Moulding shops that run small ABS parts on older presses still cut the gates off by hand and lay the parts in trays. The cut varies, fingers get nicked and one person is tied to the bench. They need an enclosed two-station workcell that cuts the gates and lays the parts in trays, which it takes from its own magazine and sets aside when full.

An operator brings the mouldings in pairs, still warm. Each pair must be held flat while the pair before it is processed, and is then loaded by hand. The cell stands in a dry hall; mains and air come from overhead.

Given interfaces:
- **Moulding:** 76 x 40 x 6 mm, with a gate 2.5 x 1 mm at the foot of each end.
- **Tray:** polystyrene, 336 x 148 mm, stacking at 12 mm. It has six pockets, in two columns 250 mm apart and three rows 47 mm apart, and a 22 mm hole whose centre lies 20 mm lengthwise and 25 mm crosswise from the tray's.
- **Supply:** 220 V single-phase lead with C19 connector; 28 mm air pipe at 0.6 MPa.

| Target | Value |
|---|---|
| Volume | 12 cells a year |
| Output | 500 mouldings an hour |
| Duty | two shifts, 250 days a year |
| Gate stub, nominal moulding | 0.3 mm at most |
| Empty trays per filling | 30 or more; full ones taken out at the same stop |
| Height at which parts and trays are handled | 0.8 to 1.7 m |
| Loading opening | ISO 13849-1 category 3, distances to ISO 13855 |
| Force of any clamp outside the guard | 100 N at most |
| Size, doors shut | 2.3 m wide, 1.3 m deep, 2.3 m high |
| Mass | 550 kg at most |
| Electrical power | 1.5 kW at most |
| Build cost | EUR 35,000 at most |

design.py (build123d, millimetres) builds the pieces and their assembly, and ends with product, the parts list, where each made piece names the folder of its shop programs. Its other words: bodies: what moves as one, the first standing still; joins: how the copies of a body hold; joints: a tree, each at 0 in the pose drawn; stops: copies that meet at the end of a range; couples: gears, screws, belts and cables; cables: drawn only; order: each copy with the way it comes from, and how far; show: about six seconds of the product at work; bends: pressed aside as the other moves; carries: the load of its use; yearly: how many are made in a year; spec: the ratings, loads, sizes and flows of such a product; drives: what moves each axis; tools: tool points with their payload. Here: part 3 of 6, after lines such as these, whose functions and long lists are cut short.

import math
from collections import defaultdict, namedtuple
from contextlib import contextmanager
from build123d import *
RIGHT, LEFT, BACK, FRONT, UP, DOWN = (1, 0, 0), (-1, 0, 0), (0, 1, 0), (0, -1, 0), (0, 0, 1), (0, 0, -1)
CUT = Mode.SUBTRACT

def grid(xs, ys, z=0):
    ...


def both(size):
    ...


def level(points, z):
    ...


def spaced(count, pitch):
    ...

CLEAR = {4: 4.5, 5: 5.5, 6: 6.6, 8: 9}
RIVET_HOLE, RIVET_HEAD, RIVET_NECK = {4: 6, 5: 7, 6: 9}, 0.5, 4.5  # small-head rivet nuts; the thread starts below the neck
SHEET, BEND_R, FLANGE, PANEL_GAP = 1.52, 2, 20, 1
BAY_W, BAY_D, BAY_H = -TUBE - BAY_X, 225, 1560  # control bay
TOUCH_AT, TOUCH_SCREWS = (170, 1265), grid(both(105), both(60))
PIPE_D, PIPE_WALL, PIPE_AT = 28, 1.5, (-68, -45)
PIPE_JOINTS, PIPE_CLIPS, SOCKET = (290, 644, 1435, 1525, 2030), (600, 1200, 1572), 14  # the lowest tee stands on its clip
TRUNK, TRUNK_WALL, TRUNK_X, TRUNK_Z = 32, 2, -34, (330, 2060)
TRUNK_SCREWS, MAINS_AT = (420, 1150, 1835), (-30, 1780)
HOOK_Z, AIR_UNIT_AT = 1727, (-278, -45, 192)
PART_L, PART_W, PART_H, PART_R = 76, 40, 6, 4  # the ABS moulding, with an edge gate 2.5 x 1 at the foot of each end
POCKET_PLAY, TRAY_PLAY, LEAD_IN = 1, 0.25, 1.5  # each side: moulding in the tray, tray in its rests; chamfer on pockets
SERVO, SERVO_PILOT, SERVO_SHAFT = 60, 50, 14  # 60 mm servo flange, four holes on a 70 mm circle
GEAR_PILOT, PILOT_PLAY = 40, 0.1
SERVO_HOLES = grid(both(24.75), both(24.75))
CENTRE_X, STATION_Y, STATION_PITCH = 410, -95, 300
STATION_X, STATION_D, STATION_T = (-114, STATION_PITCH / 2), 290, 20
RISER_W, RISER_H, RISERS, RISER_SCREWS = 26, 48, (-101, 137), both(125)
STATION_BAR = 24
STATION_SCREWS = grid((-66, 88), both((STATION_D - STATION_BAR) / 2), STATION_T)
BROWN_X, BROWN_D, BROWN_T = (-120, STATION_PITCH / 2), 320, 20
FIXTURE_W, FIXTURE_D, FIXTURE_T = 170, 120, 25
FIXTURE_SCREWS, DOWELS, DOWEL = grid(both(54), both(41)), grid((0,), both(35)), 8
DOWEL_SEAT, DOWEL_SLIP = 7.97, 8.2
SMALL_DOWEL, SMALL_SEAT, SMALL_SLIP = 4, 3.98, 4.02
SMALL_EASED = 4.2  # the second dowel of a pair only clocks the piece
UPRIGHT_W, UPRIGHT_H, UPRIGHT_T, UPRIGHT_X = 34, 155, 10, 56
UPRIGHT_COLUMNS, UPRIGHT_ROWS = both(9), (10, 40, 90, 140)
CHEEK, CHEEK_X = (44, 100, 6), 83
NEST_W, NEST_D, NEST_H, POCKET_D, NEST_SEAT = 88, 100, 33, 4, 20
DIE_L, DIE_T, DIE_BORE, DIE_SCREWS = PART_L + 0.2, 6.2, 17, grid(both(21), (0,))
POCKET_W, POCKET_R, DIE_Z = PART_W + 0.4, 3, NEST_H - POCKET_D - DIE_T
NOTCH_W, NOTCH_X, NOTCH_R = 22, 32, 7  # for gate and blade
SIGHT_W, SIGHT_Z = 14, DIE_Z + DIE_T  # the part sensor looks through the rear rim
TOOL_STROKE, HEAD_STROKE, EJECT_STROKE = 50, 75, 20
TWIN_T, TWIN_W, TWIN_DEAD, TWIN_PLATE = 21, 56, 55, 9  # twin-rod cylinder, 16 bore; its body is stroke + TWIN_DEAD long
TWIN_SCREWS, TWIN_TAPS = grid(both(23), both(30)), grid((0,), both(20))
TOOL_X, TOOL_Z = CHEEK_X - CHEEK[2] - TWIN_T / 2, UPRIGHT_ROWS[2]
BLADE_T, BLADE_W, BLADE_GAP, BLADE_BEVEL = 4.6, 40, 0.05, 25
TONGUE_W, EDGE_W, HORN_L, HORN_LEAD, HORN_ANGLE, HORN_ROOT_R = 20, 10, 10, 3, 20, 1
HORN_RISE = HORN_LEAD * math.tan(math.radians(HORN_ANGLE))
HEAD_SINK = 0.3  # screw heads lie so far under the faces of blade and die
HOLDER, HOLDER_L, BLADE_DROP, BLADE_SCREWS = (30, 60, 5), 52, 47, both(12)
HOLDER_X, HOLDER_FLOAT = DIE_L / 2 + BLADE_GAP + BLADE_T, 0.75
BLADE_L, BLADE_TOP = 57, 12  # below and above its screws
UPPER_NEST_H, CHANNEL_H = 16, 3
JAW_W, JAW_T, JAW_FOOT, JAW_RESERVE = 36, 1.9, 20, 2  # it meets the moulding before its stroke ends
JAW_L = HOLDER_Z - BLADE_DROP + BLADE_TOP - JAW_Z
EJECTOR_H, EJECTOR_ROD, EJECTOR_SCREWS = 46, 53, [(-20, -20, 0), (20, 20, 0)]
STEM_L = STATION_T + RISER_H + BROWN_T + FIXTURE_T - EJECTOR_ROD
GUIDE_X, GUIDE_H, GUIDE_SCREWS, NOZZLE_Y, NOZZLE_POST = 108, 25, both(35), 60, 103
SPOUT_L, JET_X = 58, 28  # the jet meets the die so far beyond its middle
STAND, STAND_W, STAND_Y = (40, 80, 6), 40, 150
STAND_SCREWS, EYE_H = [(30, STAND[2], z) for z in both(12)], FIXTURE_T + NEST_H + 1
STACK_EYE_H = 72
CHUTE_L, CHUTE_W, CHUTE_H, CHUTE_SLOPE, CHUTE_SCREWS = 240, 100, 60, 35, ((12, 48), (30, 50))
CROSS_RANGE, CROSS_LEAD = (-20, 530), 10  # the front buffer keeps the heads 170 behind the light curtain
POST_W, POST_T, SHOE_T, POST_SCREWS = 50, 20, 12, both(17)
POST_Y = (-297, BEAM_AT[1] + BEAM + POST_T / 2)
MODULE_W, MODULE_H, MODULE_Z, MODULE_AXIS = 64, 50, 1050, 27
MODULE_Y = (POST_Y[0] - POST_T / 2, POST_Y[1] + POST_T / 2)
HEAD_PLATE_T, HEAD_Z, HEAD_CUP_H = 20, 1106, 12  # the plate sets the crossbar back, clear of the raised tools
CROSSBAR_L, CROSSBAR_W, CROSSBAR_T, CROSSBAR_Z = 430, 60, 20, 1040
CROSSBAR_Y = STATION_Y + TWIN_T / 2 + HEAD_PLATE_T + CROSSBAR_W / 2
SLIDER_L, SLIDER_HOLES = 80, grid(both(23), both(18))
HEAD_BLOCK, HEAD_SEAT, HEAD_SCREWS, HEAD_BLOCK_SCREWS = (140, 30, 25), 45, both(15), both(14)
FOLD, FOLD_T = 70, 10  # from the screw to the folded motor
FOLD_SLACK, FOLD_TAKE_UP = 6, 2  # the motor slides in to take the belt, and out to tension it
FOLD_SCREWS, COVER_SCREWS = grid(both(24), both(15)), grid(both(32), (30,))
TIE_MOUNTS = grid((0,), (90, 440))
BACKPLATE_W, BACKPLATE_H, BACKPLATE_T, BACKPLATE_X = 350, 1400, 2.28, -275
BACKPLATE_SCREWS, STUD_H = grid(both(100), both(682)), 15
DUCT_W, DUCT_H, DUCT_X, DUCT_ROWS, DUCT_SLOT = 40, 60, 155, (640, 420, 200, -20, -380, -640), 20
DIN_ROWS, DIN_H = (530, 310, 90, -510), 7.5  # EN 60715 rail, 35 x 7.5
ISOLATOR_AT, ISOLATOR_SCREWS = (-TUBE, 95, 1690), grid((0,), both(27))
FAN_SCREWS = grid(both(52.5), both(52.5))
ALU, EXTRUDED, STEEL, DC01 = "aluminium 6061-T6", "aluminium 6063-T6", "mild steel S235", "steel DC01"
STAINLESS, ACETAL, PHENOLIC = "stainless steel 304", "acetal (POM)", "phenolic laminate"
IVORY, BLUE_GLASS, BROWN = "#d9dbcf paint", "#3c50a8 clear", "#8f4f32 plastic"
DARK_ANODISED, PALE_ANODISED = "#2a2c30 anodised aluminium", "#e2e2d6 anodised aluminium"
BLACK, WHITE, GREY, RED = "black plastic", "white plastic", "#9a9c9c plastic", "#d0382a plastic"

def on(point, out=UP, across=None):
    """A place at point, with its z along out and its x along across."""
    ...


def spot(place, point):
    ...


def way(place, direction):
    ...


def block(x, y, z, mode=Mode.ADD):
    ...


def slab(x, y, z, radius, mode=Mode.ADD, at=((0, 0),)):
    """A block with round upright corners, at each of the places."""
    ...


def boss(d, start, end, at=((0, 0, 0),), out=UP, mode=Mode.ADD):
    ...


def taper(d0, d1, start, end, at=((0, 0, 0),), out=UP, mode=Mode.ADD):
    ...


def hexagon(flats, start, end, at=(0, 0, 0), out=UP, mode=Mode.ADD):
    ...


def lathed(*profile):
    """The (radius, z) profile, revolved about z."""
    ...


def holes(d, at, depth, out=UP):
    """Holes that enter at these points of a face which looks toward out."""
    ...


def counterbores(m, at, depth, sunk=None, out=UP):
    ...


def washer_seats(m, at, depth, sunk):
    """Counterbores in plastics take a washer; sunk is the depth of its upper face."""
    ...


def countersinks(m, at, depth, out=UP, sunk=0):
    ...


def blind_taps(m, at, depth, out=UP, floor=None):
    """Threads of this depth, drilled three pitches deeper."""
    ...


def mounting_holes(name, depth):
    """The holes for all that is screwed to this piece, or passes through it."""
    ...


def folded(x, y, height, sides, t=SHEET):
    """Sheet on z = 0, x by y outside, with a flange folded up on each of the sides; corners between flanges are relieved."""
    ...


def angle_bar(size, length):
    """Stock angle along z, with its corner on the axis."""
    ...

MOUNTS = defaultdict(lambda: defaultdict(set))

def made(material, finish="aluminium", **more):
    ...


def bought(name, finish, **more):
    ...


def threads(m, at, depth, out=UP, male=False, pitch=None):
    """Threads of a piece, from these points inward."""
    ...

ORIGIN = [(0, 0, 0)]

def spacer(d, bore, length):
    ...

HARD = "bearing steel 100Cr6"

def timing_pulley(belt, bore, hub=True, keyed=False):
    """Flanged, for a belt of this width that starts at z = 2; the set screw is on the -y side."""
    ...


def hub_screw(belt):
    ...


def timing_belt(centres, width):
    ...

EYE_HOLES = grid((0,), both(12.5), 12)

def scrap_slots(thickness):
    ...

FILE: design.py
@made(ALU, PALE_ANODISED)
def make_station_base():
    with BuildPart() as part:
        block(STATION_X, STATION_D, (0, STATION_T))
        slab((STATION_X[0] + RISER_W, STATION_X[1] - RISER_W), STATION_D - 2 * STATION_BAR, (0, STATION_T), 8, CUT)
        counterbores(6, STATION_SCREWS, STATION_T)
        holes(6, grid(RISERS, RISER_SCREWS, STATION_T), STATION_T)
    return part.part


@made(ALU, PALE_ANODISED)
def make_riser():
    with BuildPart() as part:
        block(RISER_W, STATION_D, (0, RISER_H))
        holes(CLEAR[6], grid((0,), RISER_SCREWS, RISER_H), RISER_H)
    return part.part


@made(PHENOLIC, BROWN)
def make_brown_plate():
    with BuildPart() as part:
        block(BROWN_X, BROWN_D, (0, BROWN_T))
        scrap_slots(BROWN_T)
        holes(18, level(ORIGIN, BROWN_T), BROWN_T)
        washer_seats(6, grid(RISERS, RISER_SCREWS, BROWN_T), BROWN_T, 8)
        holes(8, level(FIXTURE_SCREWS, BROWN_T), BROWN_T)
        holes(DOWEL + 0.1, level(DOWELS, BROWN_T), BROWN_T)
        holes(5, grid(both(GUIDE_X), GUIDE_SCREWS, BROWN_T), BROWN_T)
        holes(5, [(x, y, BROWN_T) for back, _, x in STAND_SCREWS for y in both(STAND_Y - back)], BROWN_T)  # either edge may be the rear
    return part.part


@made(ALU, PALE_ANODISED)
def make_fixture_base():
    with BuildPart() as part:
        slab(FIXTURE_W, FIXTURE_D, (0, FIXTURE_T), 3)
        scrap_slots(FIXTURE_T)
        holes(18, level(ORIGIN, FIXTURE_T), FIXTURE_T)
        counterbores(8, level(FIXTURE_SCREWS, FIXTURE_T), FIXTURE_T)
        holes(DOWEL_SEAT, level(DOWELS, FIXTURE_T), FIXTURE_T)
        columns = [x + u for x in both(UPRIGHT_X) for u in UPRIGHT_COLUMNS]
        blind_taps(4, grid(columns, (-FIXTURE_D / 2,), UPRIGHT_ROWS[0]), 8, FRONT)
        seats = grid(both(UPRIGHT_X), (-FIXTURE_D / 2,), UPRIGHT_ROWS[0])
        holes(SMALL_SLIP, seats, 9, FRONT)
        taper(0, SMALL_SLIP, -9 - 0.3 * SMALL_SLIP, -9, seats, FRONT, CUT)
    return part.part


UPRIGHT_SCREWS = grid(UPRIGHT_COLUMNS, UPRIGHT_ROWS, UPRIGHT_T)
UPRIGHT_DOWELS = grid((0,), (UPRIGHT_ROWS[0], *UPRIGHT_ROWS[1::2]), UPRIGHT_T)  # one into the base, two into the cheek


@made(ALU)
def make_upright():
    with BuildPart() as part:
        block(UPRIGHT_W, (0, UPRIGHT_H), (0, UPRIGHT_T))
        counterbores(4, UPRIGHT_SCREWS, UPRIGHT_T)
        holes(SMALL_SEAT, UPRIGHT_DOWELS, UPRIGHT_T)
    return part.part


@made(ALU, DARK_ANODISED)
def make_cheek():
    """The dark angle behind an upright, which carries the cylinder; turned over, it serves the other side."""
    with BuildPart() as part:
        angle_bar(CHEEK, UPRIGHT_H - FIXTURE_T)
        holes(4, [(CHEEK_X - UPRIGHT_X + x, 0, z - TOOL_Z) for x in UPRIGHT_COLUMNS for z in UPRIGHT_ROWS[1:]], CHEEK[2], FRONT)
        for d, (_, z, _) in zip((SMALL_SLIP, SMALL_EASED), UPRIGHT_DOWELS[1:]):
            holes(d, [(CHEEK_X - UPRIGHT_X, 0, z - TOOL_Z)], CHEEK[2], FRONT)
        holes(4, [(0, FIXTURE_D / 2 + y, z) for y, z, _ in TWIN_SCREWS], CHEEK[2], LEFT)
    return part.part


def twin_ports(stroke):
    return [(0, TWIN_W / 2, z) for z in (-stroke / 2 - 17, 38)]

def twin_barrel(stroke):
    """About its middle, rods toward +z, ports on the +y side."""
    half = (stroke + TWIN_DEAD) / 2
    with BuildPart() as part:
        slab(TWIN_T, TWIN_W, both(half), 1.5)
        boss(16, 10 - half, 22 + stroke - half, grid((0,), both(12)), mode=CUT)
        boss(8.1, 0, half, grid((0,), both(12)), mode=CUT)
        for side in (LEFT, RIGHT):
            face = side[0] * TWIN_T / 2
            counterbores(4, [(face, y, z) for y, z, _ in TWIN_SCREWS], TWIN_T, 2, side)
            for z in ((-half, 6 - half), (28 - half, stroke + 6 - half), (stroke + 28 - half, half)):
                block((face - 3, face + 3), 4, z, CUT)  # groove, filled by the two reed switches
        holes(5, twin_ports(stroke), 5, BACK)
    return part.part


def twin_rods(stroke):
    half = (stroke + TWIN_DEAD) / 2
    with BuildPart() as part:
        slab(TWIN_T - 2, TWIN_W - 2, (half + 1, half + TWIN_PLATE), 1.5)
        boss(8, 22 - half, half + 1, grid((0,), both(12)))
        boss(15.9, 10 - half, 22 - half, grid((0,), both(12)))
        holes(4, twin_taps(stroke), TWIN_PLATE - 1)
    return part.part


def twin_taps(stroke):
    return level(TWIN_TAPS, (stroke + TWIN_DEAD) / 2 + TWIN_PLATE)


TOOL_CYLINDER, HEAD_CYLINDER = "twin-rod air cylinder 16 x 50 with two reed switches", "twin-rod air cylinder 16 x 75 with two reed switches"


@bought(TOOL_CYLINDER, "#3c4046 paint", grams=240, threads=threads(5, twin_ports(TOOL_STROKE), 5, BACK))
def make_tool_cylinder():
    return twin_barrel(TOOL_STROKE)


@bought(TOOL_CYLINDER, "steel", grams=100, threads=threads(4, twin_taps(TOOL_STROKE), 8))
def make_tool_rods():
    return twin_rods(TOOL_STROKE)


@bought(HEAD_CYLINDER, "aluminium", grams=290, threads=threads(5, twin_ports(HEAD_STROKE), 5, BACK))
def make_head_cylinder():
    return twin_barrel(HEAD_STROKE)


@bought(HEAD_CYLINDER, "steel", grams=120, threads=threads(4, twin_taps(HEAD_STROKE), 8))
def make_head_rods():
    return twin_rods(HEAD_STROKE)


HOLDER_TOP = [(TOOL_X - HOLDER_X, 0, y) for _, y, _ in TWIN_TAPS]


@made(ALU, DARK_ANODISED)
def make_tool_holder():
    with BuildPart() as part:
        angle_bar(HOLDER, HOLDER_L)
        holes(4 + 2 * HOLDER_FLOAT, HOLDER_TOP, HOLDER[2], FRONT)  # tightened with the blade down on a shim against the die
        holes(4, [(0, BLADE_DROP, z) for z in BLADE_SCREWS], HOLDER[2], LEFT)
    return part.part


def blade_outline():
    """A head for the screws, and a tongue with the edge between two horns."""
    with BuildSketch() as outline:
        RectangleRounded(BLADE_W, 2 * BLADE_TOP, 2)
        Rectangle(TONGUE_W, BLADE_L + HORN_L, align=(Align.CENTER, Align.MAX))
        fillet([outline.vertices().sort_by_distance((x, -BLADE_TOP))[0] for x in both(TONGUE_W / 2)], 5)
        with Locations((0, -BLADE_L)):
            Rectangle(EDGE_W, HORN_L, align=(Align.CENTER, Align.MAX), mode=CUT)
        with Locations([(x, -BLADE_L) for x in both(EDGE_W / 2 - HORN_ROOT_R)]):
            Circle(HORN_ROOT_R, mode=CUT)  # round roots keep the horns from cracking in the quench
    return outline.sketch


@made("tool steel O1", "blackened steel")
def make_blade():
    """The horns bear on the die's end before the edge meets the gate, and take the side thrust of the cut."""
    bevel, tip = BLADE_T / math.tan(math.radians(BLADE_BEVEL)), -BLADE_L - HORN_L
    with BuildPart() as part:
        extrude(blade_outline(), BLADE_T)
        with BuildSketch(Plane.YZ):
            Polygon((-BLADE_L, 0), (bevel - BLADE_L, BLADE_T), (-BLADE_L, BLADE_T), align=None)
        extrude(amount=EDGE_W / 2, both=True, mode=CUT)
        with BuildSketch(Plane.YZ):
            Polygon((tip, 0), (tip + HORN_LEAD, 0), (tip, HORN_RISE), align=None)
        extrude(amount=TONGUE_W / 2, both=True, mode=CUT)
        countersinks(4, grid(BLADE_SCREWS, (0,)), BLADE_T, DOWN, HEAD_SINK)
    return part.part


@made("tool steel O1", "steel")
def make_die_plate():
    """The floor of the nest's pocket; its ground ends are the counter-edges, flush with the pocket's end walls."""
    with BuildPart() as part:
        slab(DIE_L, PART_W, (0, DIE_T), PART_R)
        holes(DIE_BORE, level(ORIGIN, DIE_T), DIE_T)
        countersinks(4, level(DIE_SCREWS, DIE_T), DIE_T, sunk=HEAD_SINK)
    return part.part


JAW_SCREWS = grid(BLADE_SCREWS, (JAW_L / 2 - BLADE_TOP,), JAW_T)


@made(STEEL, "blackened steel")
def make_jaw():
    """Its foot reaches in over the end of the moulding."""
    with BuildPart() as part:
        folded(JAW_W, JAW_L, JAW_FOOT, (FRONT,), JAW_T)
        holes(CLEAR[4], JAW_SCREWS, JAW_T)
    return part.part


@made(ACETAL, WHITE)
def make_nest():
    """The pocket locates die and moulding on all four sides; the cut gates fall through the notches."""
    with BuildPart() as part:
        slab(NEST_W, NEST_D, (0, NEST_H), 8)
        slab(DIE_L, POCKET_W, (DIE_Z, NEST_H), POCKET_R, CUT)
        chamfer(part.faces().sort_by(Axis.Z)[-1].inner_wires()[0].edges(), LEAD_IN)
        slab(NEST_W - 2 * NOTCH_X, NOTCH_W, (0, NEST_H), NOTCH_R, CUT, grid(both(NEST_W / 2), (0,)))
        block(SIGHT_W, (0, NEST_D / 2), (SIGHT_Z, NEST_H), CUT)
        washer_seats(8, level(ORIGIN, DIE_Z), DIE_Z, DIE_Z - NEST_SEAT)
        blind_taps(4, level(DIE_SCREWS, DIE_Z), 12)
        holes(DOWEL_SLIP, level(DOWELS, NEST_H), NEST_H)
    return part.part


@made(ACETAL, WHITE)
def make_upper_nest():
    with BuildPart() as part:
        slab(92, NEST_D, (0, UPPER_NEST_H), 4)
        block(92, PART_W + 1, (UPPER_NEST_H - CHANNEL_H, UPPER_NEST_H), CUT)
        washer_seats(8, level(ORIGIN, UPPER_NEST_H - CHANNEL_H), UPPER_NEST_H, 5)
        holes(DOWEL_SLIP, level(DOWELS, UPPER_NEST_H), UPPER_NEST_H)
    return part.part


@made(STAINLESS, "stainless steel")
def make_ejector_stem():
    return spacer(16, CLEAR[8], STEM_L)


EJECTOR = "compact air cylinder 40 x 20 with two reed switches"
EJECTOR_PORTS = [(0, 26, z) for z in (9, 37)]


@bought(EJECTOR, "#8c908a paint", grams=220, threads=threads(5, EJECTOR_PORTS, 5, BACK))
def make_ejector_cylinder():
    with BuildPart() as part:
        slab(52, 52, (0, EJECTOR_H), 4)
        for x in both(10):
            block((x - 2, x + 2), (-26, -23), (0, EJECTOR_H), CUT)  # switch grooves
        boss(40, 6, 16 + EJECT_STROKE, mode=CUT)
        boss(16.1, 6, EJECTOR_H, mode=CUT)
        holes(CLEAR[5], level(EJECTOR_SCREWS, EJECTOR_H), EJECTOR_H)
        holes(9, level(EJECTOR_SCREWS, EJECTOR_H), 6)
        holes(5, EJECTOR_PORTS, 5, BACK)
    return part.part


@bought(EJECTOR, "steel", grams=90, threads=threads(8, level(ORIGIN, EJECTOR_ROD), 13))
def make_ejector_rod():
    with BuildPart() as part:
        boss(39.9, 6, 16)
        boss(16, 16, EJECTOR_ROD)
        holes(8, level(ORIGIN, EJECTOR_ROD), 13)
    return part.part


@made(ALU, PALE_ANODISED)
def make_side_guide():
    with BuildPart() as part:
        slab(24, (-55, 75), (0, GUIDE_H), 3)
        block(24, (-20, 20), (GUIDE_H - 6, GUIDE_H), CUT)
        counterbores(5, grid((0,), GUIDE_SCREWS, GUIDE_H), GUIDE_H, 7)
        counterbores(5, [(0, NOZZLE_Y, 0)], GUIDE_H, 10, DOWN)
    return part.part


@made(ALU)
def make_nozzle_post():
    with BuildPart() as part:
        boss(14, 0, NOZZLE_POST)
        chamfer(part.edges().filter_by(GeomType.CIRCLE), 0.5)
        blind_taps(5, ORIGIN, 12, DOWN)
        blind_taps(5, level(ORIGIN, NOZZLE_POST), 12)
    return part.part


NOZZLE_INLET = (22, 0, 10)
JET_DROP = GUIDE_H + NOZZLE_POST + NOZZLE_INLET[2] - (FIXTURE_T + NEST_H - POCKET_D)
JET_WAY = Vector(SPOUT_L - math.hypot(GUIDE_X + JET_X, NOZZLE_Y), 0, -JET_DROP).normalized()


@bought("blow-off nozzle block for 8 mm tube, with bendable spout 4", BLACK, grams=20)
def make_air_nozzle():
    """The spout passes behind the tool cylinder and blows down along the die, toward the far notch."""
    knee = Vector(-SPOUT_L, 0, NOZZLE_INLET[2])
    with BuildPart() as part:
        with BuildLine() as spout:
            FilletPolyline((-10, 0, knee.Z), knee, knee + JET_WAY * 16, radius=12)
        with BuildSketch(Plane(spout.line @ 0, z_dir=spout.line % 0)):
            Circle(2)
            Circle(1, mode=CUT)
        sweep()
        slab(24, 20, (0, 20), 4)
        boss(14, 0, NOZZLE_INLET[0], level(ORIGIN, NOZZLE_INLET[2]), RIGHT)
        taper(10, 6, 12, 22, level(ORIGIN, NOZZLE_INLET[2]), LEFT)
        counterbores(5, level(ORIGIN, 20), 20)
    return part.part


@made(ALU, DARK_ANODISED)
def make_sensor_stand():
    """Its sensor sees the part through the gap in a nest's rim, or, from the outer holes, the top of a stack of trays."""
    with BuildPart() as part:
        angle_bar(STAND, STAND_W)
        holes(CLEAR[5], STAND_SCREWS, STAND[2], BACK)
        holes(4, [(0, y, z) for y in (EYE_H, STACK_EYE_H) for _, z, _ in EYE_HOLES], STAND[2], LEFT)
    return part.part


@made(STAINLESS, "stainless steel")
def make_chute():
    with BuildPart() as part:
        folded(CHUTE_L, CHUTE_W, CHUTE_H, (FRONT, BACK))
        for side in (FRONT, BACK):
            holes(CLEAR[5], [(x - CHUTE_L / 2, side[1] * CHUTE_W / 2, z) for x, z in CHUTE_SCREWS], SHEET, side)
    return part.part


@bought("stacking box 400 x 300 x 320", "#2a58a8 plastic", material="PP")
def make_scrap_bin():
    with BuildPart() as part:
        slab(380, 280, (0, 320), 15)
        slab(400, 300, (312, 320), 20)
        slab(375, 275, (3, 320), 13, CUT)
    return part.part


# ---------------------------------------------------------------- cross slide and heads

MODULE = "ball screw linear module 64, 16 x 10, stroke 550, with cover strip, buffers and limit switches"
MODULE_END = [(x, MODULE_Y[1], MODULE_AXIS + z) for x, z, _ in FOLD_SCREWS]
MODULE_SCREWS, MODULE_BORE = grid(POST_SCREWS, POST_Y, MODULE_H), level(ORIGIN, MODULE_AXIS)
MODULE_ROOM = (CROSSBAR_Y + CROSS_RANGE[0] - SLIDER_L / 2, CROSSBAR_Y + CROSS_RANGE[1] + SLIDER_L / 2)


@bought(MODULE, "aluminium", grams=4200, threads=threads(5, MODULE_END, 10, BACK) + threads(4, level(TIE_MOUNTS, MODULE_H), 6))
def make_cross_module():
    with BuildPart() as part:
        block(MODULE_W, MODULE_Y, (0, MODULE_H))
        chamfer(part.edges().filter_by(Axis.Y), 2)
        block(MODULE_W - 8, MODULE_ROOM, (0, MODULE_H - 8), CUT)
        block(34, MODULE_ROOM, (0, 1.5))  # cover strip
        boss(12.1, MODULE_ROOM[0] - 15, MODULE_Y[1], MODULE_BORE, BACK, CUT)
        counterbores(6, MODULE_SCREWS, MODULE_H, 3)
        holes(5, MODULE_END, 10, BACK)
        holes(4, level(TIE_MOUNTS, MODULE_H), 6)
    return part.part


@bought(MODULE, "steel", material=HARD)
def make_cross_screw():
    end = MODULE_Y[1] + FOLD_T
    with BuildPart() as part:
        boss(16, MODULE_ROOM[0] + 0.1, MODULE_ROOM[1] - 0.1, MODULE_BORE, BACK)
        boss(12, MODULE_ROOM[0] - 14, end + 0.5, MODULE_BORE, BACK)
        boss(10, end, end + 20, MODULE_BORE, BACK)
        block(10, (end + 8, end + 20), (MODULE_AXIS - 6, MODULE_AXIS - 4), CUT)
    return part.part


SLIDER_FACE = level(SLIDER_HOLES, CROSSBAR_Z - MODULE_Z)


@bought(MODULE, "#6a6e74 paint", grams=620, threads=threads(5, SLIDER_FACE, 14, DOWN))
def make_cross_slider():
    with BuildPart() as part:
        block(MODULE_W - 8.1, SLIDER_L, (CROSSBAR_Z - MODULE_Z, MODULE_H - 8.05))
        block(35, SLIDER_L, (-0.5, 2), CUT)
        boss(16.1, -SLIDER_L, SLIDER_L, MODULE_BORE, BACK, CUT)
        holes(5, SLIDER_FACE, 14, DOWN)
    return part.part


FOLD_W, FOLD_Y = 80, (-MODULE_AXIS, FOLD + 35)


@made(ALU)
def make_fold_plate():
    with BuildPart() as part:
        slab(FOLD_W, FOLD_Y, (0, FOLD_T), 6)
        holes(14, level(ORIGIN, FOLD_T), FOLD_T)
        with BuildSketch():
            with Locations((0, FOLD + (FOLD_TAKE_UP - FOLD_SLACK) / 2)):
                SlotCenterToCenter(FOLD_SLACK + FOLD_TAKE_UP, SERVO_PILOT + PILOT_PLAY, rotation=90)
                with Locations(SERVO_HOLES):
                    SlotCenterToCenter(FOLD_SLACK + FOLD_TAKE_UP, CLEAR[5], rotation=90)
        extrude(amount=FOLD_T, mode=CUT)
        counterbores(5, level(FOLD_SCREWS, FOLD_T), FOLD_T)
        holes(4, level(COVER_SCREWS, FOLD_T), FOLD_T)
    return part.part


@bought("timing pulley HTD 5M, 20 teeth, 9 wide, bore 14", "aluminium", material=ALU, threads=threads(4, hub_screw(9), 7, FRONT))
def make_motor_pulley():
    return timing_pulley(9, 14.02)


@bought("timing pulley HTD 5M, 20 teeth, 9 wide, bore 10", "aluminium", material=ALU, threads=threads(4, hub_screw(9), 9, FRONT))
def make_screw_pulley():
    return timing_pulley(9, 10.02)


@bought("toothed belt HTD 240-5M-9", "black rubber", material="rubber")
def make_cross_belt():
    return timing_belt(FOLD, 9)


COVER_H = 25


@made("PA12", BLACK)
def make_belt_cover():
    with BuildPart() as part:
        slab(FOLD_W, FOLD_Y, (0, COVER_H), 6)
        fillet(part.edges().group_by(Axis.Z)[-1], 2)
        slab(FOLD_W - 4, (FOLD_Y[0] + 2, FOLD_Y[1] - 2), (0, COVER_H - 2), 4, CUT)
        boss(10, 0, COVER_H - 1, COVER_SCREWS)
        holes(CLEAR[4], level(COVER_SCREWS, COVER_H), COVER_H)
    return part.part


HEAD_BLOCKS = both(STATION_PITCH / 2 - HEAD_SEAT)


@made(ALU)
def make_crossbar():
    with BuildPart() as part:
        slab(CROSSBAR_L, CROSSBAR_W, (-CROSSBAR_T, 0), 3)
        counterbores(5, level(SLIDER_HOLES, -CROSSBAR_T), CROSSBAR_T, out=DOWN)
        holes(6, grid([x + u for x in HEAD_BLOCKS for u in HEAD_BLOCK_SCREWS], ((HEAD_BLOCK[1] - CROSSBAR_W) / 2,)), CROSSBAR_T)
    return part.part


SEAT_Z, MAST_Z = CROSSBAR_Z + 8, CROSSBAR_Z + 17


@made(ALU)
def make_head_block():
    """A head is screwed to its front, an ejector or the mast to its back."""
    length, depth, height = HEAD_BLOCK
    with BuildPart() as part:
        block(length, depth, (0, height))
        counterbores(6, grid(HEAD_BLOCK_SCREWS, (0,), height), height)
        for side, z in ((FRONT, SEAT_Z), (BACK, MAST_Z)):
            blind_taps(5, grid([x + u for x in both(HEAD_SEAT) for u in HEAD_SCREWS], (side[1] * depth / 2,), z - CROSSBAR_Z), 14, side)
    return part.part


SEAT_Z = CROSSBAR_Z + HEAD_BLOCK[2] / 2


@made(ALU)
def make_head_plate():
    with BuildPart() as part:
        slab(TWIN_W + 4, (CROSSBAR_Z - SEAT_Z, 120), (0, HEAD_PLATE_T), 3)
        counterbores(5, grid(HEAD_SCREWS, (0,), HEAD_PLATE_T), HEAD_PLATE_T)
        blind_taps(4, [(x, HEAD_Z - SEAT_Z + y, HEAD_PLATE_T) for x, y, _ in TWIN_SCREWS], 10)
    return part.part


PAD_W, PAD_D, PAD_T = 66, 36, 20
PAD_SCREWS = [(y, 0, PAD_T) for _, y, _ in TWIN_TAPS]


@made(ALU, "#8f4f32 anodised aluminium")
def make_head_pad():
    """Its z points down; the cross hole leads the vacuum to the cup."""
    with BuildPart() as part:
        slab(PAD_W, PAD_D, (0, PAD_T), 6)
        counterbores(4, PAD_SCREWS, PAD_T, 7)
        blind_taps(5, level(ORIGIN, PAD_T), 6, floor=13)
        blind_taps(5, [(0, PAD_D / 2, PAD_T / 2 - 1)], 6, BACK)
        holes(2, [(0, PAD_D / 2, PAD_T / 2 - 1)], PAD_D / 2, BACK)
    return part.part


MAST_W, MAST_H, MAST_T = 45, 174, 12


@made(ALU, DARK_ANODISED)
def make_conduit_mast():
    with BuildPart() as part:
        block(MAST_W, (-12, MAST_H), (0, MAST_T))
        holes(CLEAR[5], grid(HEAD_SCREWS, (0,), MAST_T), MAST_T)
        blind_taps(4, [(0, MAST_H, MAST_T / 2)], 10, BACK)
    return part.part


@bought("screw-on saddle for cable ties, 50 wide", BLACK, material="PA6")
def make_tie_mount():
    with BuildPart() as part:
        slab(50, 14, (0, 5), 3)
        countersinks(4, level(ORIGIN, 5), 5)
    return part.part


# ---------------------------------------------------------------- air supply

def air_pipe(k):
    with BuildPart() as part:
        with BuildSketch():
            Circle(PIPE_D / 2)
            Circle(PIPE_D / 2 - PIPE_WALL, mode=CUT)
        extrude(amount=PIPE_JOINTS[k + 1] - PIPE_JOINTS[k] - 2 * SOCKET)
    return part.part


@made(STAINLESS, "stainless steel")
def make_drain_pipe():
    return air_pipe(0)


@made(STAINLESS, "stainless steel")
def make_middle_pipe():
    return air_pipe(1)


@made(STAINLESS, "stainless steel")
def make_short_pipe():
    return air_pipe(2)


@made(STAINLESS, "stainless steel")
def make_top_pipe():
    return air_pipe(3)


BRANCH = 48


@bought("press tee 28 with safety quick coupler that vents the hose before letting go", "stainless steel", material=STAINLESS)
def make_pipe_tee():
    with BuildPart() as part:
        boss(32, -36, 36)
        boss(36, -4, 4, [(0, 0, z) for z in both(30)])
        boss(20, 0, BRANCH, out=RIGHT)
        boss(24, BRANCH - 20, BRANCH - 4, out=RIGHT)
        boss(PIPE_D - 2 * PIPE_WALL, -36, 36, mode=CUT)
        for end in (UP, DOWN):
            boss(PIPE_D, SOCKET, 36, out=end, mode=CUT)
        boss(8, 0, BRANCH, out=RIGHT, mode=CUT)
    return part.part


@bought("press socket 28 with drain cock", "stainless steel", material=STAINLESS)
def make_drain_cock():
    with BuildPart() as part:
        lathed((0, 0), (12.5, 0), (12.5, SOCKET), (PIPE_D / 2, SOCKET), (PIPE_D / 2, 30), (18, 30), (18, 6), (11, -10), (11, -70),
               (8, -70), (8, -88), (0, -88))
        hexagon(26, -62, -34)
        block(8, (-24, -10), (-66, -40))
    return part.part


CLIP_SCREW = [(0, 0, 22)]


@bought("stand-off pipe clip 28", "#c4c6c0 plastic", material="PA6")
def make_pipe_clip():
    centre = -PIPE_AT[1]
    with BuildPart() as part:
        block(18, 16, (0, centre - 10))
        boss(PIPE_D + 5, -8, 8, level(ORIGIN, centre), BACK)
        boss(PIPE_D, -8, 8, level(ORIGIN, centre), BACK, CUT)
        block(PIPE_D - 1, 16, (centre, centre + PIPE_D), CUT)
        holes(10, level(ORIGIN, centre), centre - CLIP_SCREW[0][2])
        holes(CLEAR[5], CLIP_SCREW, centre)
    return part.part


PEG, SPARE, PEG_RISE = (4, -22, -8), (-10, -24, 0), 20
HOOK_SCREW = [(0, -PIPE_D / 2 - 6, 4)]
PEG_WAY = Vector(FRONT).rotate(Axis.X, -PEG_RISE)


@bought("clip-on hose coupler holder with hook, for pipe 28", "brass", material="brass C260", threads=threads(4, HOOK_SCREW, 6, FRONT))
def make_gun_hook():
    with BuildPart() as part:
        boss(PIPE_D + 3, -14, 10)
        block((-16, 10), (-20, -10), (-14, 10))
        boss(15, -10, 22, [SPARE])
        boss(4, -7, 20, [PEG], PEG_WAY)
        boss(PIPE_D, -14, 10, mode=CUT)
        block(PIPE_D - 1, (0, PIPE_D), (-14, 10), CUT)
        holes(4, HOOK_SCREW, 10, FRONT)
    return part.part


GUN, GUN_LEAN, GUN_L = "blow gun with 100 mm nozzle", 12, 262


@bought(GUN, "steel", material=STAINLESS)
def make_gun_nozzle():
    """It hangs by the eye at its origin."""
    with BuildPart() as part:
        boss(5, -96, -4)
        boss(11, -3, 3, out=BACK)
        boss(6.5, -3, 3, out=BACK, mode=CUT)
    return part.part


@bought(GUN, RED, material=ACETAL)
def make_gun_grip():
    with BuildPart() as part:
        for z, x, wide, deep in ((-96, 0, 6, 6), (-108, 1, 13, 9), (-135, 2, 16, 10), (-165, -1, 12, 10), (-225, 0, 12, 10), (-250, 0, 10, 9)):
            with BuildSketch(Plane.XY.offset(z)):
                with Locations((x, 0)):
                    Ellipse(wide + 0.1, deep)
        loft(ruled=True)
        with BuildSketch(Plane.XZ):
            Polygon((12, -112), (14, -135), (19, -205), (23, -205), (20, -130), align=None)  # trigger
        extrude(amount=5, both=True)
        boss(13, -GUN_L, -250)
    return part.part


AIR_UNIT = "filter, regulator and lubricator G1/4 with gauge and lockable valve"
OILER_X, AIR_IN, AIR_OUT = 50, -84, 92
AIR_UNIT_SCREWS = [(x, -AIR_UNIT_AT[1] - 3, 20) for x in (-34, OILER_X + 34)]
BOWLS = grid((0, OILER_X), (0,))


@bought(AIR_UNIT, "#868a78 paint", grams=520)
def make_air_unit():
    with BuildPart() as part:
        slab(42, 42, 40, 6, at=BOWLS)
        boss(22, -58, OILER_X + 28, out=RIGHT)
        hexagon(24, -56, -30, out=RIGHT)
        boss(18, AIR_IN, AIR_OUT, out=RIGHT)
        boss(16, 20, 42, BOWLS[1:])  # sight dome
        block((19, 31), (0, -AIR_UNIT_AT[1]), (-12, 20))
        block((-42, OILER_X + 42), (-AIR_UNIT_AT[1] - 3, -AIR_UNIT_AT[1]), (4, 27))
        holes(CLEAR[5], AIR_UNIT_SCREWS, 3, FRONT)
        boss(8, AIR_IN, AIR_OUT, out=RIGHT, mode=CUT)
    return part.part


@bought(AIR_UNIT, BLACK, grams=45)
def make_regulator_knob():
    with BuildPart() as part:
        lathed((0, 20), (19, 20), (19, 34), (15, 42), (15, 73), (12, 76), (0, 76))
        with Locations((0, 0, 62)):
            with PolarLocations(15.5, 12):
                Box(3, 2.5, 28, mode=CUT)
    return part.part


@bought(AIR_UNIT, "#a8b4ac clear plastic", material="PC")
def make_air_bowl():
    with BuildPart() as part:
        lathed((17, -20), (17, -70), (12, -82), (4, -86), (4, -98), (0, -98), (0, -83), (10, -80), (14.5, -69), (14.5, -20))
    return part.part


@bought(AIR_UNIT, "#50544e paint", grams=40)
def make_gauge_case():
    with BuildPart() as part:
        boss(40, 21, 42, out=FRONT)
        boss(33, 39, 42, out=FRONT, mode=CUT)
        block(1.5, (-41.5, -39), (-3, 13))  # pointer
    return part.part


@bought(AIR_UNIT, WHITE, material="PC")
def make_gauge_dial():
    with BuildPart() as part:
        boss(33, 39, 40.5, out=FRONT)
        block(1.5, (-41.5, -39), (-3, 13), CUT)
        with Locations(on((0, -40.5, 0), FRONT)):
            with PolarLocations(14.8, 11, -45, 297):
                Box(2.4, 0.6, 0.6, mode=CUT)
    return part.part


TEE_RUN, TEE_BRANCH = 33, 32


@bought("push-in reducing tee 12-8-12", BLACK, grams=26)
def make_hose_tee():
    with BuildPart() as part:
        boss(21, -TEE_RUN, TEE_RUN, out=RIGHT)
        taper(19, 13, 0, TEE_BRANCH)
        boss(12, -TEE_RUN, TEE_RUN, out=RIGHT, mode=CUT)
        boss(6, 0, TEE_BRANCH, mode=CUT)
    return part.part


DUMP_SCREWS, DUMP_PORTS, DUMP_BRANCH = grid((0,), both(32), 6), grid(both(40), (0,), 40), (-14, 32, 30)
PRESSURE_SWITCH = (13, 0, 80)


@bought("soft-start dump valve G1/4, 24 V, with pressure switch", "#b4b8b8 paint", grams=380)
def make_dump_valve():
    with BuildPart() as part:
        slab(40, 78, (0, 6), 3)
        slab(50, 48, (0, 55), 4)
        block((-22, 0), 30, (55, 88))
        boss(20, -25, 0, [PRESSURE_SWITCH])
        boss(18, -40, 40, level(ORIGIN, 40), RIGHT)
        boss(14, -10, 0, [DUMP_BRANCH], BACK)
        holes(CLEAR[5], DUMP_SCREWS, 6)
    return part.part


SAFETY_PLUGS = grid((0,), both(13), 88)


@bought("two-channel safety exhaust valve G1/4, 24 V, category 4, 30 ms, with a position switch on each spool and a silencer",
        "#b4b8b8 paint", grams=900)
def make_safety_exhaust_valve():
    """Two sprung 3/2 valves in series: either one alone shuts off the air and vents the outlet."""
    with BuildPart() as part:
        slab(40, 78, (0, 6), 3)
        slab(64, 50, (0, 55), 4)
        slab(44, 22, (55, SAFETY_PLUGS[0][2]), 2, at=SAFETY_PLUGS)  # coil and position switch of each channel
        boss(18, -40, 40, level(ORIGIN, 40), RIGHT)
        boss(16, 0, 55, level(ORIGIN, 18), RIGHT)  # silencer
        holes(CLEAR[5], DUMP_SCREWS, 6)
    return part.part


VALVE_PITCH, VALVE_H, VALVE_TOP, STATION_VALVES, MAGAZINE_VALVES = 10.5, 58, 70, 17, 4
STATION_INPUTS, MAGAZINE_INPUTS = grid((26,), (92, 84, -24, -16, 100), 4), grid((26,), spaced(8, 10), 11)


def manifold_screws(count):
    return grid((0,), both(count * VALVE_PITCH / 2 + 10), 22)


def manifold_feeds(count, end):
    """The air inlet and the bus socket."""
    return grid((6, -14), (end[1] * (count * VALVE_PITCH / 2 + 22),), 13)


def valve_manifold(count, end, inputs, regulated=0):
    rows = spaced(count, VALVE_PITCH)
    with BuildPart() as part:
        block(44, count * VALVE_PITCH + 36, (0, 22))
        slab((-22, 34), VALVE_PITCH - 1, (22, VALVE_H), 1.5, at=grid((0,), rows))
        boss(9, VALVE_H, VALVE_TOP, grid(both(10), rows))
        boss(14, -4, 0, manifold_feeds(count, end), end)
        boss(7, -4, 0, inputs, RIGHT)
        if regulated:
            block((-36, 0), (rows[0], rows[regulated - 1]), (2, 22))
            boss(12, 22, 44, [(-29, rows[1], 0)])
        holes(CLEAR[5], manifold_screws(count), 22)
    return part.part


@bought("valve manifold 24 V with bus node, sensor inputs and two coil supplies: thirteen 5/3 closed-centre solenoid valves with exhaust "
        "throttles, four of them behind a regulator, and four twin 3/2", "#b8c0c4 paint", grams=1340)
def make_station_manifold():
    return valve_manifold(STATION_VALVES, BACK, STATION_INPUTS, regulated=4)


@bought("valve manifold 24 V with bus node and sensor inputs: one 5/3, one 5/2 with a regulator on one port and two twin 3/2 "
        "solenoid valves", "#b8c0c4 paint", grams=500)
def make_magazine_manifold():
    return valve_manifold(MAGAZINE_VALVES, FRONT, MAGAZINE_INPUTS)


# ---------------------------------------------------------------- controls

@made(EXTRUDED, "#c4c4ac paint")
def make_power_trunking():
    with BuildPart() as part:
        block(TRUNK, TRUNK, (0, TRUNK_Z[1] - TRUNK_Z[0]))
        block(TRUNK - 2 * TRUNK_WALL, TRUNK - 2 * TRUNK_WALL, (0, TRUNK_Z[1] - TRUNK_Z[0]), CUT)
        for d, side in ((10, FRONT), (CLEAR[5], BACK)):
            holes(d, [(0, side[1] * TRUNK / 2, z - TRUNK_Z[0]) for z in TRUNK_SCREWS], TRUNK_WALL, side)
        mounting_holes("Power trunking", TRUNK_WALL)
        holes(16, [(MAINS_AT[0] - TRUNK_X, TRUNK / 2, MAINS_AT[1] - TRUNK_Z[0])], TRUNK_WALL, BACK)
    return part.part


INLET_SCREW = [(TRUNK / 2 - TRUNK_WALL, 0, -10)]


@bought("mains inlet socket IEC 60320 C20, 220 V 16 A, in an end cap", BLACK, grams=35, threads=threads(4, INLET_SCREW, 10, RIGHT))
def make_mains_inlet():
    inside = TRUNK / 2 - TRUNK_WALL
    with BuildPart() as part:
        slab((0.3 - inside, inside), 2 * inside - 0.3, (-20, 0), 2)
        slab(TRUNK, 40, (0, 26), 2)
        slab(24.5, 32.5, (3, 26), 3.5, CUT)  # IEC 60320 C20 well and pins
        slab(2, 5, (3, 20), 0.5, at=((-4, -6.5), (-4, 6.5), (4, 0)))
        holes(4, INLET_SCREW, 10, RIGHT)
    return part.part


@bought("earth terminal 4 mm2 with M4 fixing", "brass", material="brass C360", threads=threads(4, ORIGIN, 9, DOWN))
def make_trunking_earth():
    with BuildPart() as part:
        block(10, 24, (0, 11))  # the trunking is left bare under it
        holes(4, ORIGIN, 9, DOWN)
        holes(4.2, [(0, 12, 6)], 7, BACK)
    return part.part


@made(DC01, IVORY)
def make_control_bay():
    with BuildPart() as part:
        folded(BAY_W, BAY_H, BAY_D, (LEFT, RIGHT))
        mounting_holes("Control bay", SHEET)
    return part.part


@made(DC01, IVORY)
def make_bay_lid():
    """Air comes in through the lower one and leaves by the fan under the upper one."""
    with BuildPart() as part:
        slab(BAY_W, BAY_D, (0, SHEET), 2)
        slab(6, 90, (0, SHEET), 2, CUT, grid(spaced(9, 11), (0,)))
        holes(CLEAR[4], level(FAN_SCREWS, SHEET), SHEET)
    return part.part


@bought("weld standoff M8 x 15", "steel", material=STEEL, threads=threads(8, level(ORIGIN, STUD_H), 13))
def make_weld_standoff():
    with BuildPart() as part:
        boss(16, 0, STUD_H)
        holes(8, level(ORIGIN, STUD_H), 13)
    return part.part


LUG_BARREL = (0, 22, 3)


@bought("ring terminal M8, 4 mm2, for the earth stud", "brass", material="copper")
def make_earth_lug():
    with BuildPart() as part:
        boss(15, 0, 1)
        block(7, (0, 14), (0, 1))
        block(7, (14, 22), (0, 6))
        holes(8.4, level(ORIGIN, 1), 1)
    return part.part


@bought("fan 120 x 25, 24 V 3 W, with finger guard", BLACK, grams=160, threads=threads(4, FAN_SCREWS, 10, DOWN))
def make_fan():
    with BuildPart() as part:
        slab(120, 120, (0, 25), 6)
        boss(114, 0, 25, mode=CUT)
        boss(44, 2, 25)
        slab(2, 116, (23, 25), 0.5, at=grid(spaced(11, 10), (0,)))
        holes(4, FAN_SCREWS, 10, DOWN)
    return part.part


@made("galvanised steel DX51D", "zinc steel")
def make_control_backplate():
    with BuildPart() as part:
        slab(BACKPLATE_W, BACKPLATE_H, (-BACKPLATE_T, 0), 5)
        holes(CLEAR[8], BACKPLATE_SCREWS, BACKPLATE_T)
        mounting_holes("Control backplate", BACKPLATE_T)
    return part.part


LONG_DUCT, SHORT_DUCT, FIELD_DUCT = DUCT_ROWS[0] - DUCT_ROWS[-1] + DUCT_W, 2 * DUCT_X - DUCT_W - 2, 170


def duct_screws(length):
    return grid(both(length / 2 - 30), (0,), 2)


def wiring_duct(length):
    with BuildPart() as part:
        block(length, DUCT_W, (0, DUCT_H))
        block(length, DUCT_W - 4, (2, DUCT_H), CUT)
        with Locations(grid(spaced(int(length / 2 / DUCT_SLOT - 0.5) * 2 + 1, DUCT_SLOT), (0,), DUCT_H / 2 + 10)):
            Box(9, DUCT_W, DUCT_H, mode=CUT)
        holes(CLEAR[4], duct_screws(length), 2)
    return part.part


def duct_lid(length):
    with BuildPart() as part:
        block(length, DUCT_W, (DUCT_H, DUCT_H + 1.5))
    return part.part


@bought("slotted wiring duct 40 x 60 x 1320 with lid", GREY, material="PVC")
def make_long_duct():
    return wiring_duct(LONG_DUCT)


@bought("slotted wiring duct 40 x 60 x 1320 with lid", GREY, material="PVC")
def make_long_duct_lid():
    return duct_lid(LONG_DUCT)


@bought("slotted wiring duct 40 x 60 x 268 with lid", GREY, material="PVC")
def make_short_duct():
    return wiring_duct(SHORT_DUCT)


@bought("slotted wiring duct 40 x 60 x 268 with lid", GREY, material="PVC")
def make_short_duct_lid():
    return duct_lid(SHORT_DUCT)


@bought("slotted wiring duct 40 x 60 x 170 with lid", BLACK, material="PVC")
def make_field_duct():
    return wiring_duct(FIELD_DUCT)


@bought("slotted wiring duct 40 x 60 x 170 with lid", BLACK, material="PVC")
def make_field_duct_lid():
    return duct_lid(FIELD_DUCT)


DIN_SCREWS = grid(both(110), (0,), 1)


@bought("DIN rail 35 x 7.5 x 260", "zinc steel", material=STEEL)
def make_din_rail():
    with BuildPart() as part:
        block(260, 27, (0, DIN_H))
        block(260, 35, (DIN_H - 1, DIN_H))
        block(260, 25, (1, DIN_H), CUT)
        holes(CLEAR[4], DIN_SCREWS, 1)
    return part.part

# Width, height and depth of what clips on the rails; wires enter top and bottom
DEVICES = {"Breaker": (36, 82, 75), "Mains filter": (56, 90, 70), "Power supply": (60, 125, 120), "Fuse block": (45, 90, 70),
           "Contactor": (45, 78, 92), "Safety relay": (45, 100, 118), "Curtain relay": (45, 100, 118), "Brake relay": (18, 80, 70),
           "Controller": (130, 90, 86), "Io module": (55, 90, 86), "Terminal row": (186, 56, 52), "Earth terminals": (36, 56, 52)}


def din_device(name, lever=False):
    width, height, depth = DEVICES[name]
    with BuildPart() as part:
        block(width, height, (4, depth - 12))
        block(width, min(45, height - 30), (4, depth))
        block(width, 35, (DIN_H - 1, DIN_H), CUT)
        block(width, 34, (4, DIN_H), CUT)
        with Locations(grid(spaced(int(width // 9), 9), both(height / 2 - 7), depth - 12)):
            Box(5, 6, 6, mode=CUT)  # terminals
        if lever:
            block(width - 10, 8, (depth, depth + 10))
    return part.part


ISOLATOR_TERMINALS, ISOLATOR_PLATE_T = grid(both(12), both(32), -40), 5


@bought("rotary main isolator, two poles and an unswitched earth terminal, 220 V 25 A, panel mounting", "#44484c plastic", grams=160,
        threads=threads(4, level(ISOLATOR_SCREWS, -SHEET), 10))
def make_isolator():
    """Behind the bay's right wall, whose outer face is z = 0."""
    with BuildPart() as part:
        slab(48, 64, (-52, -SHEET), 3)
        holes(4, level(ISOLATOR_SCREWS, -SHEET), 10)
        holes(9, ORIGIN, 22)  # its rotor takes the square shaft of the handle
    return part.part


ISOLATOR_HANDLE = "padlockable isolator handle, red on a yellow plate 64"


@bought(ISOLATOR_HANDLE, "#e2bc3c plastic", material="PA6")
def make_isolator_plate():
    with BuildPart() as part:
        slab(64, 68, (0, ISOLATOR_PLATE_T), 5)
        holes(12.2, level(ORIGIN, ISOLATOR_PLATE_T), ISOLATOR_PLATE_T)
        holes(18, ORIGIN, 2, DOWN)
        countersinks(4, level(ISOLATOR_SCREWS, ISOLATOR_PLATE_T), ISOLATOR_PLATE_T)
    return part.part


@bought(ISOLATOR_HANDLE, RED, material="PA6")
def make_isolator_handle():
    with BuildPart() as part:
        lathed((0, 0.2), (8.5, 0.2), (8.5, 1.9), (6, 1.9), (6, ISOLATOR_PLATE_T + 0.1), (21, ISOLATOR_PLATE_T + 0.1), (21, 12), (0, 12))
        slab(10, 42, (12, 30), 4)
        block(6, 6, (-20, 1))
        holes(8, [(5, 12, 21)], 10, RIGHT)  # for the padlock
    return part.part


@bought("circuit breaker, two poles, 220 V C10, DIN clip", WHITE, grams=220)
def make_breaker():
    return din_device("Breaker", lever=True)


@bought("mains filter 220 V 16 A, DIN clip", "zinc steel", grams=400)
def make_mains_filter():
    return din_device("Mains filter")


@bought("power supply 220 V to 24 V 10 A, fused, DIN clip", "aluminium", grams=1000)
def make_power_supply():
    return din_device("Power supply")


@bought("contactor 18 A, coil 24 V, DIN clip", "#44484c plastic", grams=380)
def make_contactor():
    return din_device("Contactor")


@bought("safety relay 24 V, six two-channel inputs, instant and delayed outputs, monitored reset, DIN clip", "#e0c020 plastic", grams=200)
def make_safety_relay():
    return din_device("Safety relay")


@bought("safety relay 24 V for a light curtain, 10 ms, two-channel instant and delayed outputs, automatic reset through a feedback loop, "
        "DIN clip", "#e0c020 plastic", grams=200)
def make_curtain_relay():
    return din_device("Curtain relay")


@bought("brake relay 24 V 6 A with surge suppressor, DIN clip", "#44484c plastic", grams=60)
def make_brake_relay():
    return din_device("Brake relay")


@bought("electronic fuse block 24 V, eight channels of 2 A, DIN clip", "#b0b0a8 plastic", grams=160)
def make_fuse_block():
    return din_device("Fuse block")


@bought("programmable controller 24 V, 16 in, 16 out, three pulse axes, DIN clip", "#34383c plastic", grams=650)
def make_controller():
    return din_device("Controller")


@bought("bus master module 24 V for a valve manifold, DIN clip", "#34383c plastic", grams=250)
def make_io_module():
    return din_device("Io module")


@bought("terminal blocks 2.5 mm2, row of 36, DIN clip", "#b0b0a8 plastic", grams=380)
def make_terminal_row():
    return din_device("Terminal row")


@bought("earth terminal blocks 4 mm2, row of 6, DIN clip", "#78b030 plastic", grams=110)
def make_earth_terminals():
    return din_device("Earth terminals")


DRIVE_SCREWS, DRIVE_H, DRIVE_D = grid((0,), both(86), 4), 160, 150
DRIVE_PLUGS = grid((8,), (-50, 0, 50), DRIVE_D)


@bought("servo drive 220 V 400 W, 2.8 A, 8.5 A peak, with safe torque off", "#d4d6d4 plastic", grams=1000)
def make_servo_drive():
    with BuildPart() as part:
        block(50, DRIVE_H + 24, (0, 4))
        block(50, DRIVE_H, (0, DRIVE_D - 10))
        with Locations([(-20, 0, z) for z in range(20, 130, 12)]):
            Box(10, DRIVE_H, 7, mode=CUT)  # cooling fins
        slab(16, 34, (0, DRIVE_D), 2, at=DRIVE_PLUGS)  # motor, encoder and control plugs
        holes(CLEAR[4], DRIVE_SCREWS, 4)
    return part.part


def panel_button(*head):
    """For a 22 mm panel hole, with its contact block behind."""
    with BuildPart() as part:
        lathed((0, -42), (10, -42), (10, -18), (11, -18), (11, 0), *head)
    return part.part


BUTTON_HOLE = 22.3  # IEC 60947-5-1
BUTTON_THREAD = threads(22, ORIGIN, 18, male=True, pitch=1)
FLUSH_HEAD = ((14.5, 0), (14.5, 8), (11.5, 8), (11.5, 10), (0, 10))


@bought("emergency stop button 22 mm, mushroom 44, two opening contacts", "#b8342c plastic", grams=50, threads=BUTTON_THREAD)
def make_emergency_stop():
    return panel_button((15, 0), (15, 10), (11, 12), (11, 20), (22, 20), (22, 28), (18, 32), (9, 35), (0, 36))


@bought("push button 22 mm, green, 24 V", "#2c9a48 plastic", grams=25, threads=BUTTON_THREAD)
def make_start_button():
    return panel_button(*FLUSH_HEAD)


@bought("push button 22 mm, red, 24 V", RED, grams=25, threads=BUTTON_THREAD)
def make_stop_button():
    return panel_button(*FLUSH_HEAD)


@bought("push button 22 mm, blue, 24 V", "#2a58c0 plastic", grams=25, threads=BUTTON_THREAD)
def make_reset_button():
    return panel_button(*FLUSH_HEAD)


@bought("button ring nut M22 x 1", BLACK, material="PA6", threads=threads(22, [(0, 0, 6)], 6, pitch=1))
def make_button_ring():
    with BuildPart() as part:
        lathed((11, 0), (14.5, 0), (14.5, 6), (11, 6))
    return part.part


@bought("guard collar 84 for an emergency stop", "#e2bc3c plastic", material="ABS")
def make_stop_collar():
    with BuildPart() as part:
        lathed((11.2, 0), (38, 0), (42, 34), (39, 34), (35, 2), (11.2, 2))
        block(100, 26, (16, 34), CUT)
    return part.part


@bought("touch panel 7 inch, 24 V 8 W", "#d8dade plastic", grams=600, threads=threads(4, TOUCH_SCREWS, 6, DOWN))
def make_touch_panel():
    with BuildPart() as part:
        slab(222, 150, (0, 8), 6)
        slab(190, 136, (-36, 0), 2)
        block(154, 86, (7, 8), CUT)
        holes(4, TOUCH_SCREWS, 6, DOWN)
    return part.part


# ---------------------------------------------------------------- putting together

PLACES, BODIES = defaultdict(list), defaultdict(list, frame=[])
JOINS, JOINTS, STOPS, COUPLES, DRIVES, TOOLS, CABLES = [], [], [], [], [], [], []
BENCHES = [[]]
TUBE_BOXES, PORTS = {}, defaultdict(list)
STANDARDS = {"Cap": "ISO4762", "Button": "ISO7380", "Sunk": "ISO10642", "Set": "ISO4026"}
RIVET_NUTS, NUT_SEATS = {4: "Small rivet nut", 5: "Medium rivet nut", 6: "Large rivet nut"}, defaultdict(list)
NUTS = {5: "ISO4032 M5", 8: "ISO4032 M8", 10: "ISO4035 M10x1", 16: "ISO4035 M16"}


def xyz(vector):
    return tuple(round(v, 4) + 0.0 for v in Vector(vector))


def facing(point, out):
    """An upright place: z along out, y up."""
    return on(point, out, Vector(UP).cross(Vector(out)))


def copy_of(name, place, body="frame"):
    PLACES[name].append(place)
    BODIES[body].append(f"{name}-{len(PLACES[name])}")
    return BODIES[body][-1]


def place_of(copy):
    name, _, number = copy.rpartition("-")
    return PLACES[name][int(number) - 1]


def step(copies, *moves, **more):
    """One step of the assembly; the moves lead from the place outward."""
    if len(moves) == 1:
        more |= {"from": xyz(Vector(moves[0]).normalized()), "travel": round(Vector(moves[0]).length, 1)}
    elif moves:
        more["path"] = [xyz(move) for move in moves]
    BENCHES[-1].append({"put": list(copies), **more})
    return copies


def put(name, place, come=(0, 0, 60), body="frame"):
    """A copy comes to its place; come is in its own coordinates."""
    return step([copy_of(name, place, body)], way(place, come))[0]


def put_unit(parts, place, come=(0, 0, 60)):
    """The parts of a bought unit, each on its body."""
    return step([copy_of(name, place, body) for name, body in parts.items()], way(place, come))


@contextmanager
def bench(name, *moves):
    """What is put together here is built aside, and then goes in as one."""
    BENCHES.append([])
    yield
    steps = BENCHES.pop()
    BENCHES[-1].append({"group": name, "steps": steps})
    step([f"@{name}"], *moves)


def tube_at(point):
    return next(copy for copy, (low, high) in TUBE_BOXES.items() if all(a <= v <= b for a, v, b in zip(low, Vector(point), high)))


def mount(host, d, place, at, out=UP, sink=0):
    """Gives the host, a copy or "tubes", its holes at these points of its face."""
    for point in at:
        copy = tube_at(spot(place, Vector(point) - Vector(out))) if host == "tubes" else host
        local = place_of(copy).inverse() * place
        MOUNTS[copy.rpartition("-")[0]][d, xyz(way(local, out)), sink].add(xyz(spot(local, point)))


def rivet_nuts(m, place, at, out=UP):
    """The frames' walls are too thin to tap; these are set in them after coating."""
    mount("tubes", RIVET_HOLE[m], place, at, out, RIVET_HEAD)
    for point in at:
        nut = copy_of(RIVET_NUTS[m], place * on(point, out))
        JOINS.append([nut, tube_at(spot(place, Vector(point) - Vector(out))), "stake"])
        NUT_SEATS[xyz(way(place, out))].append(nut)
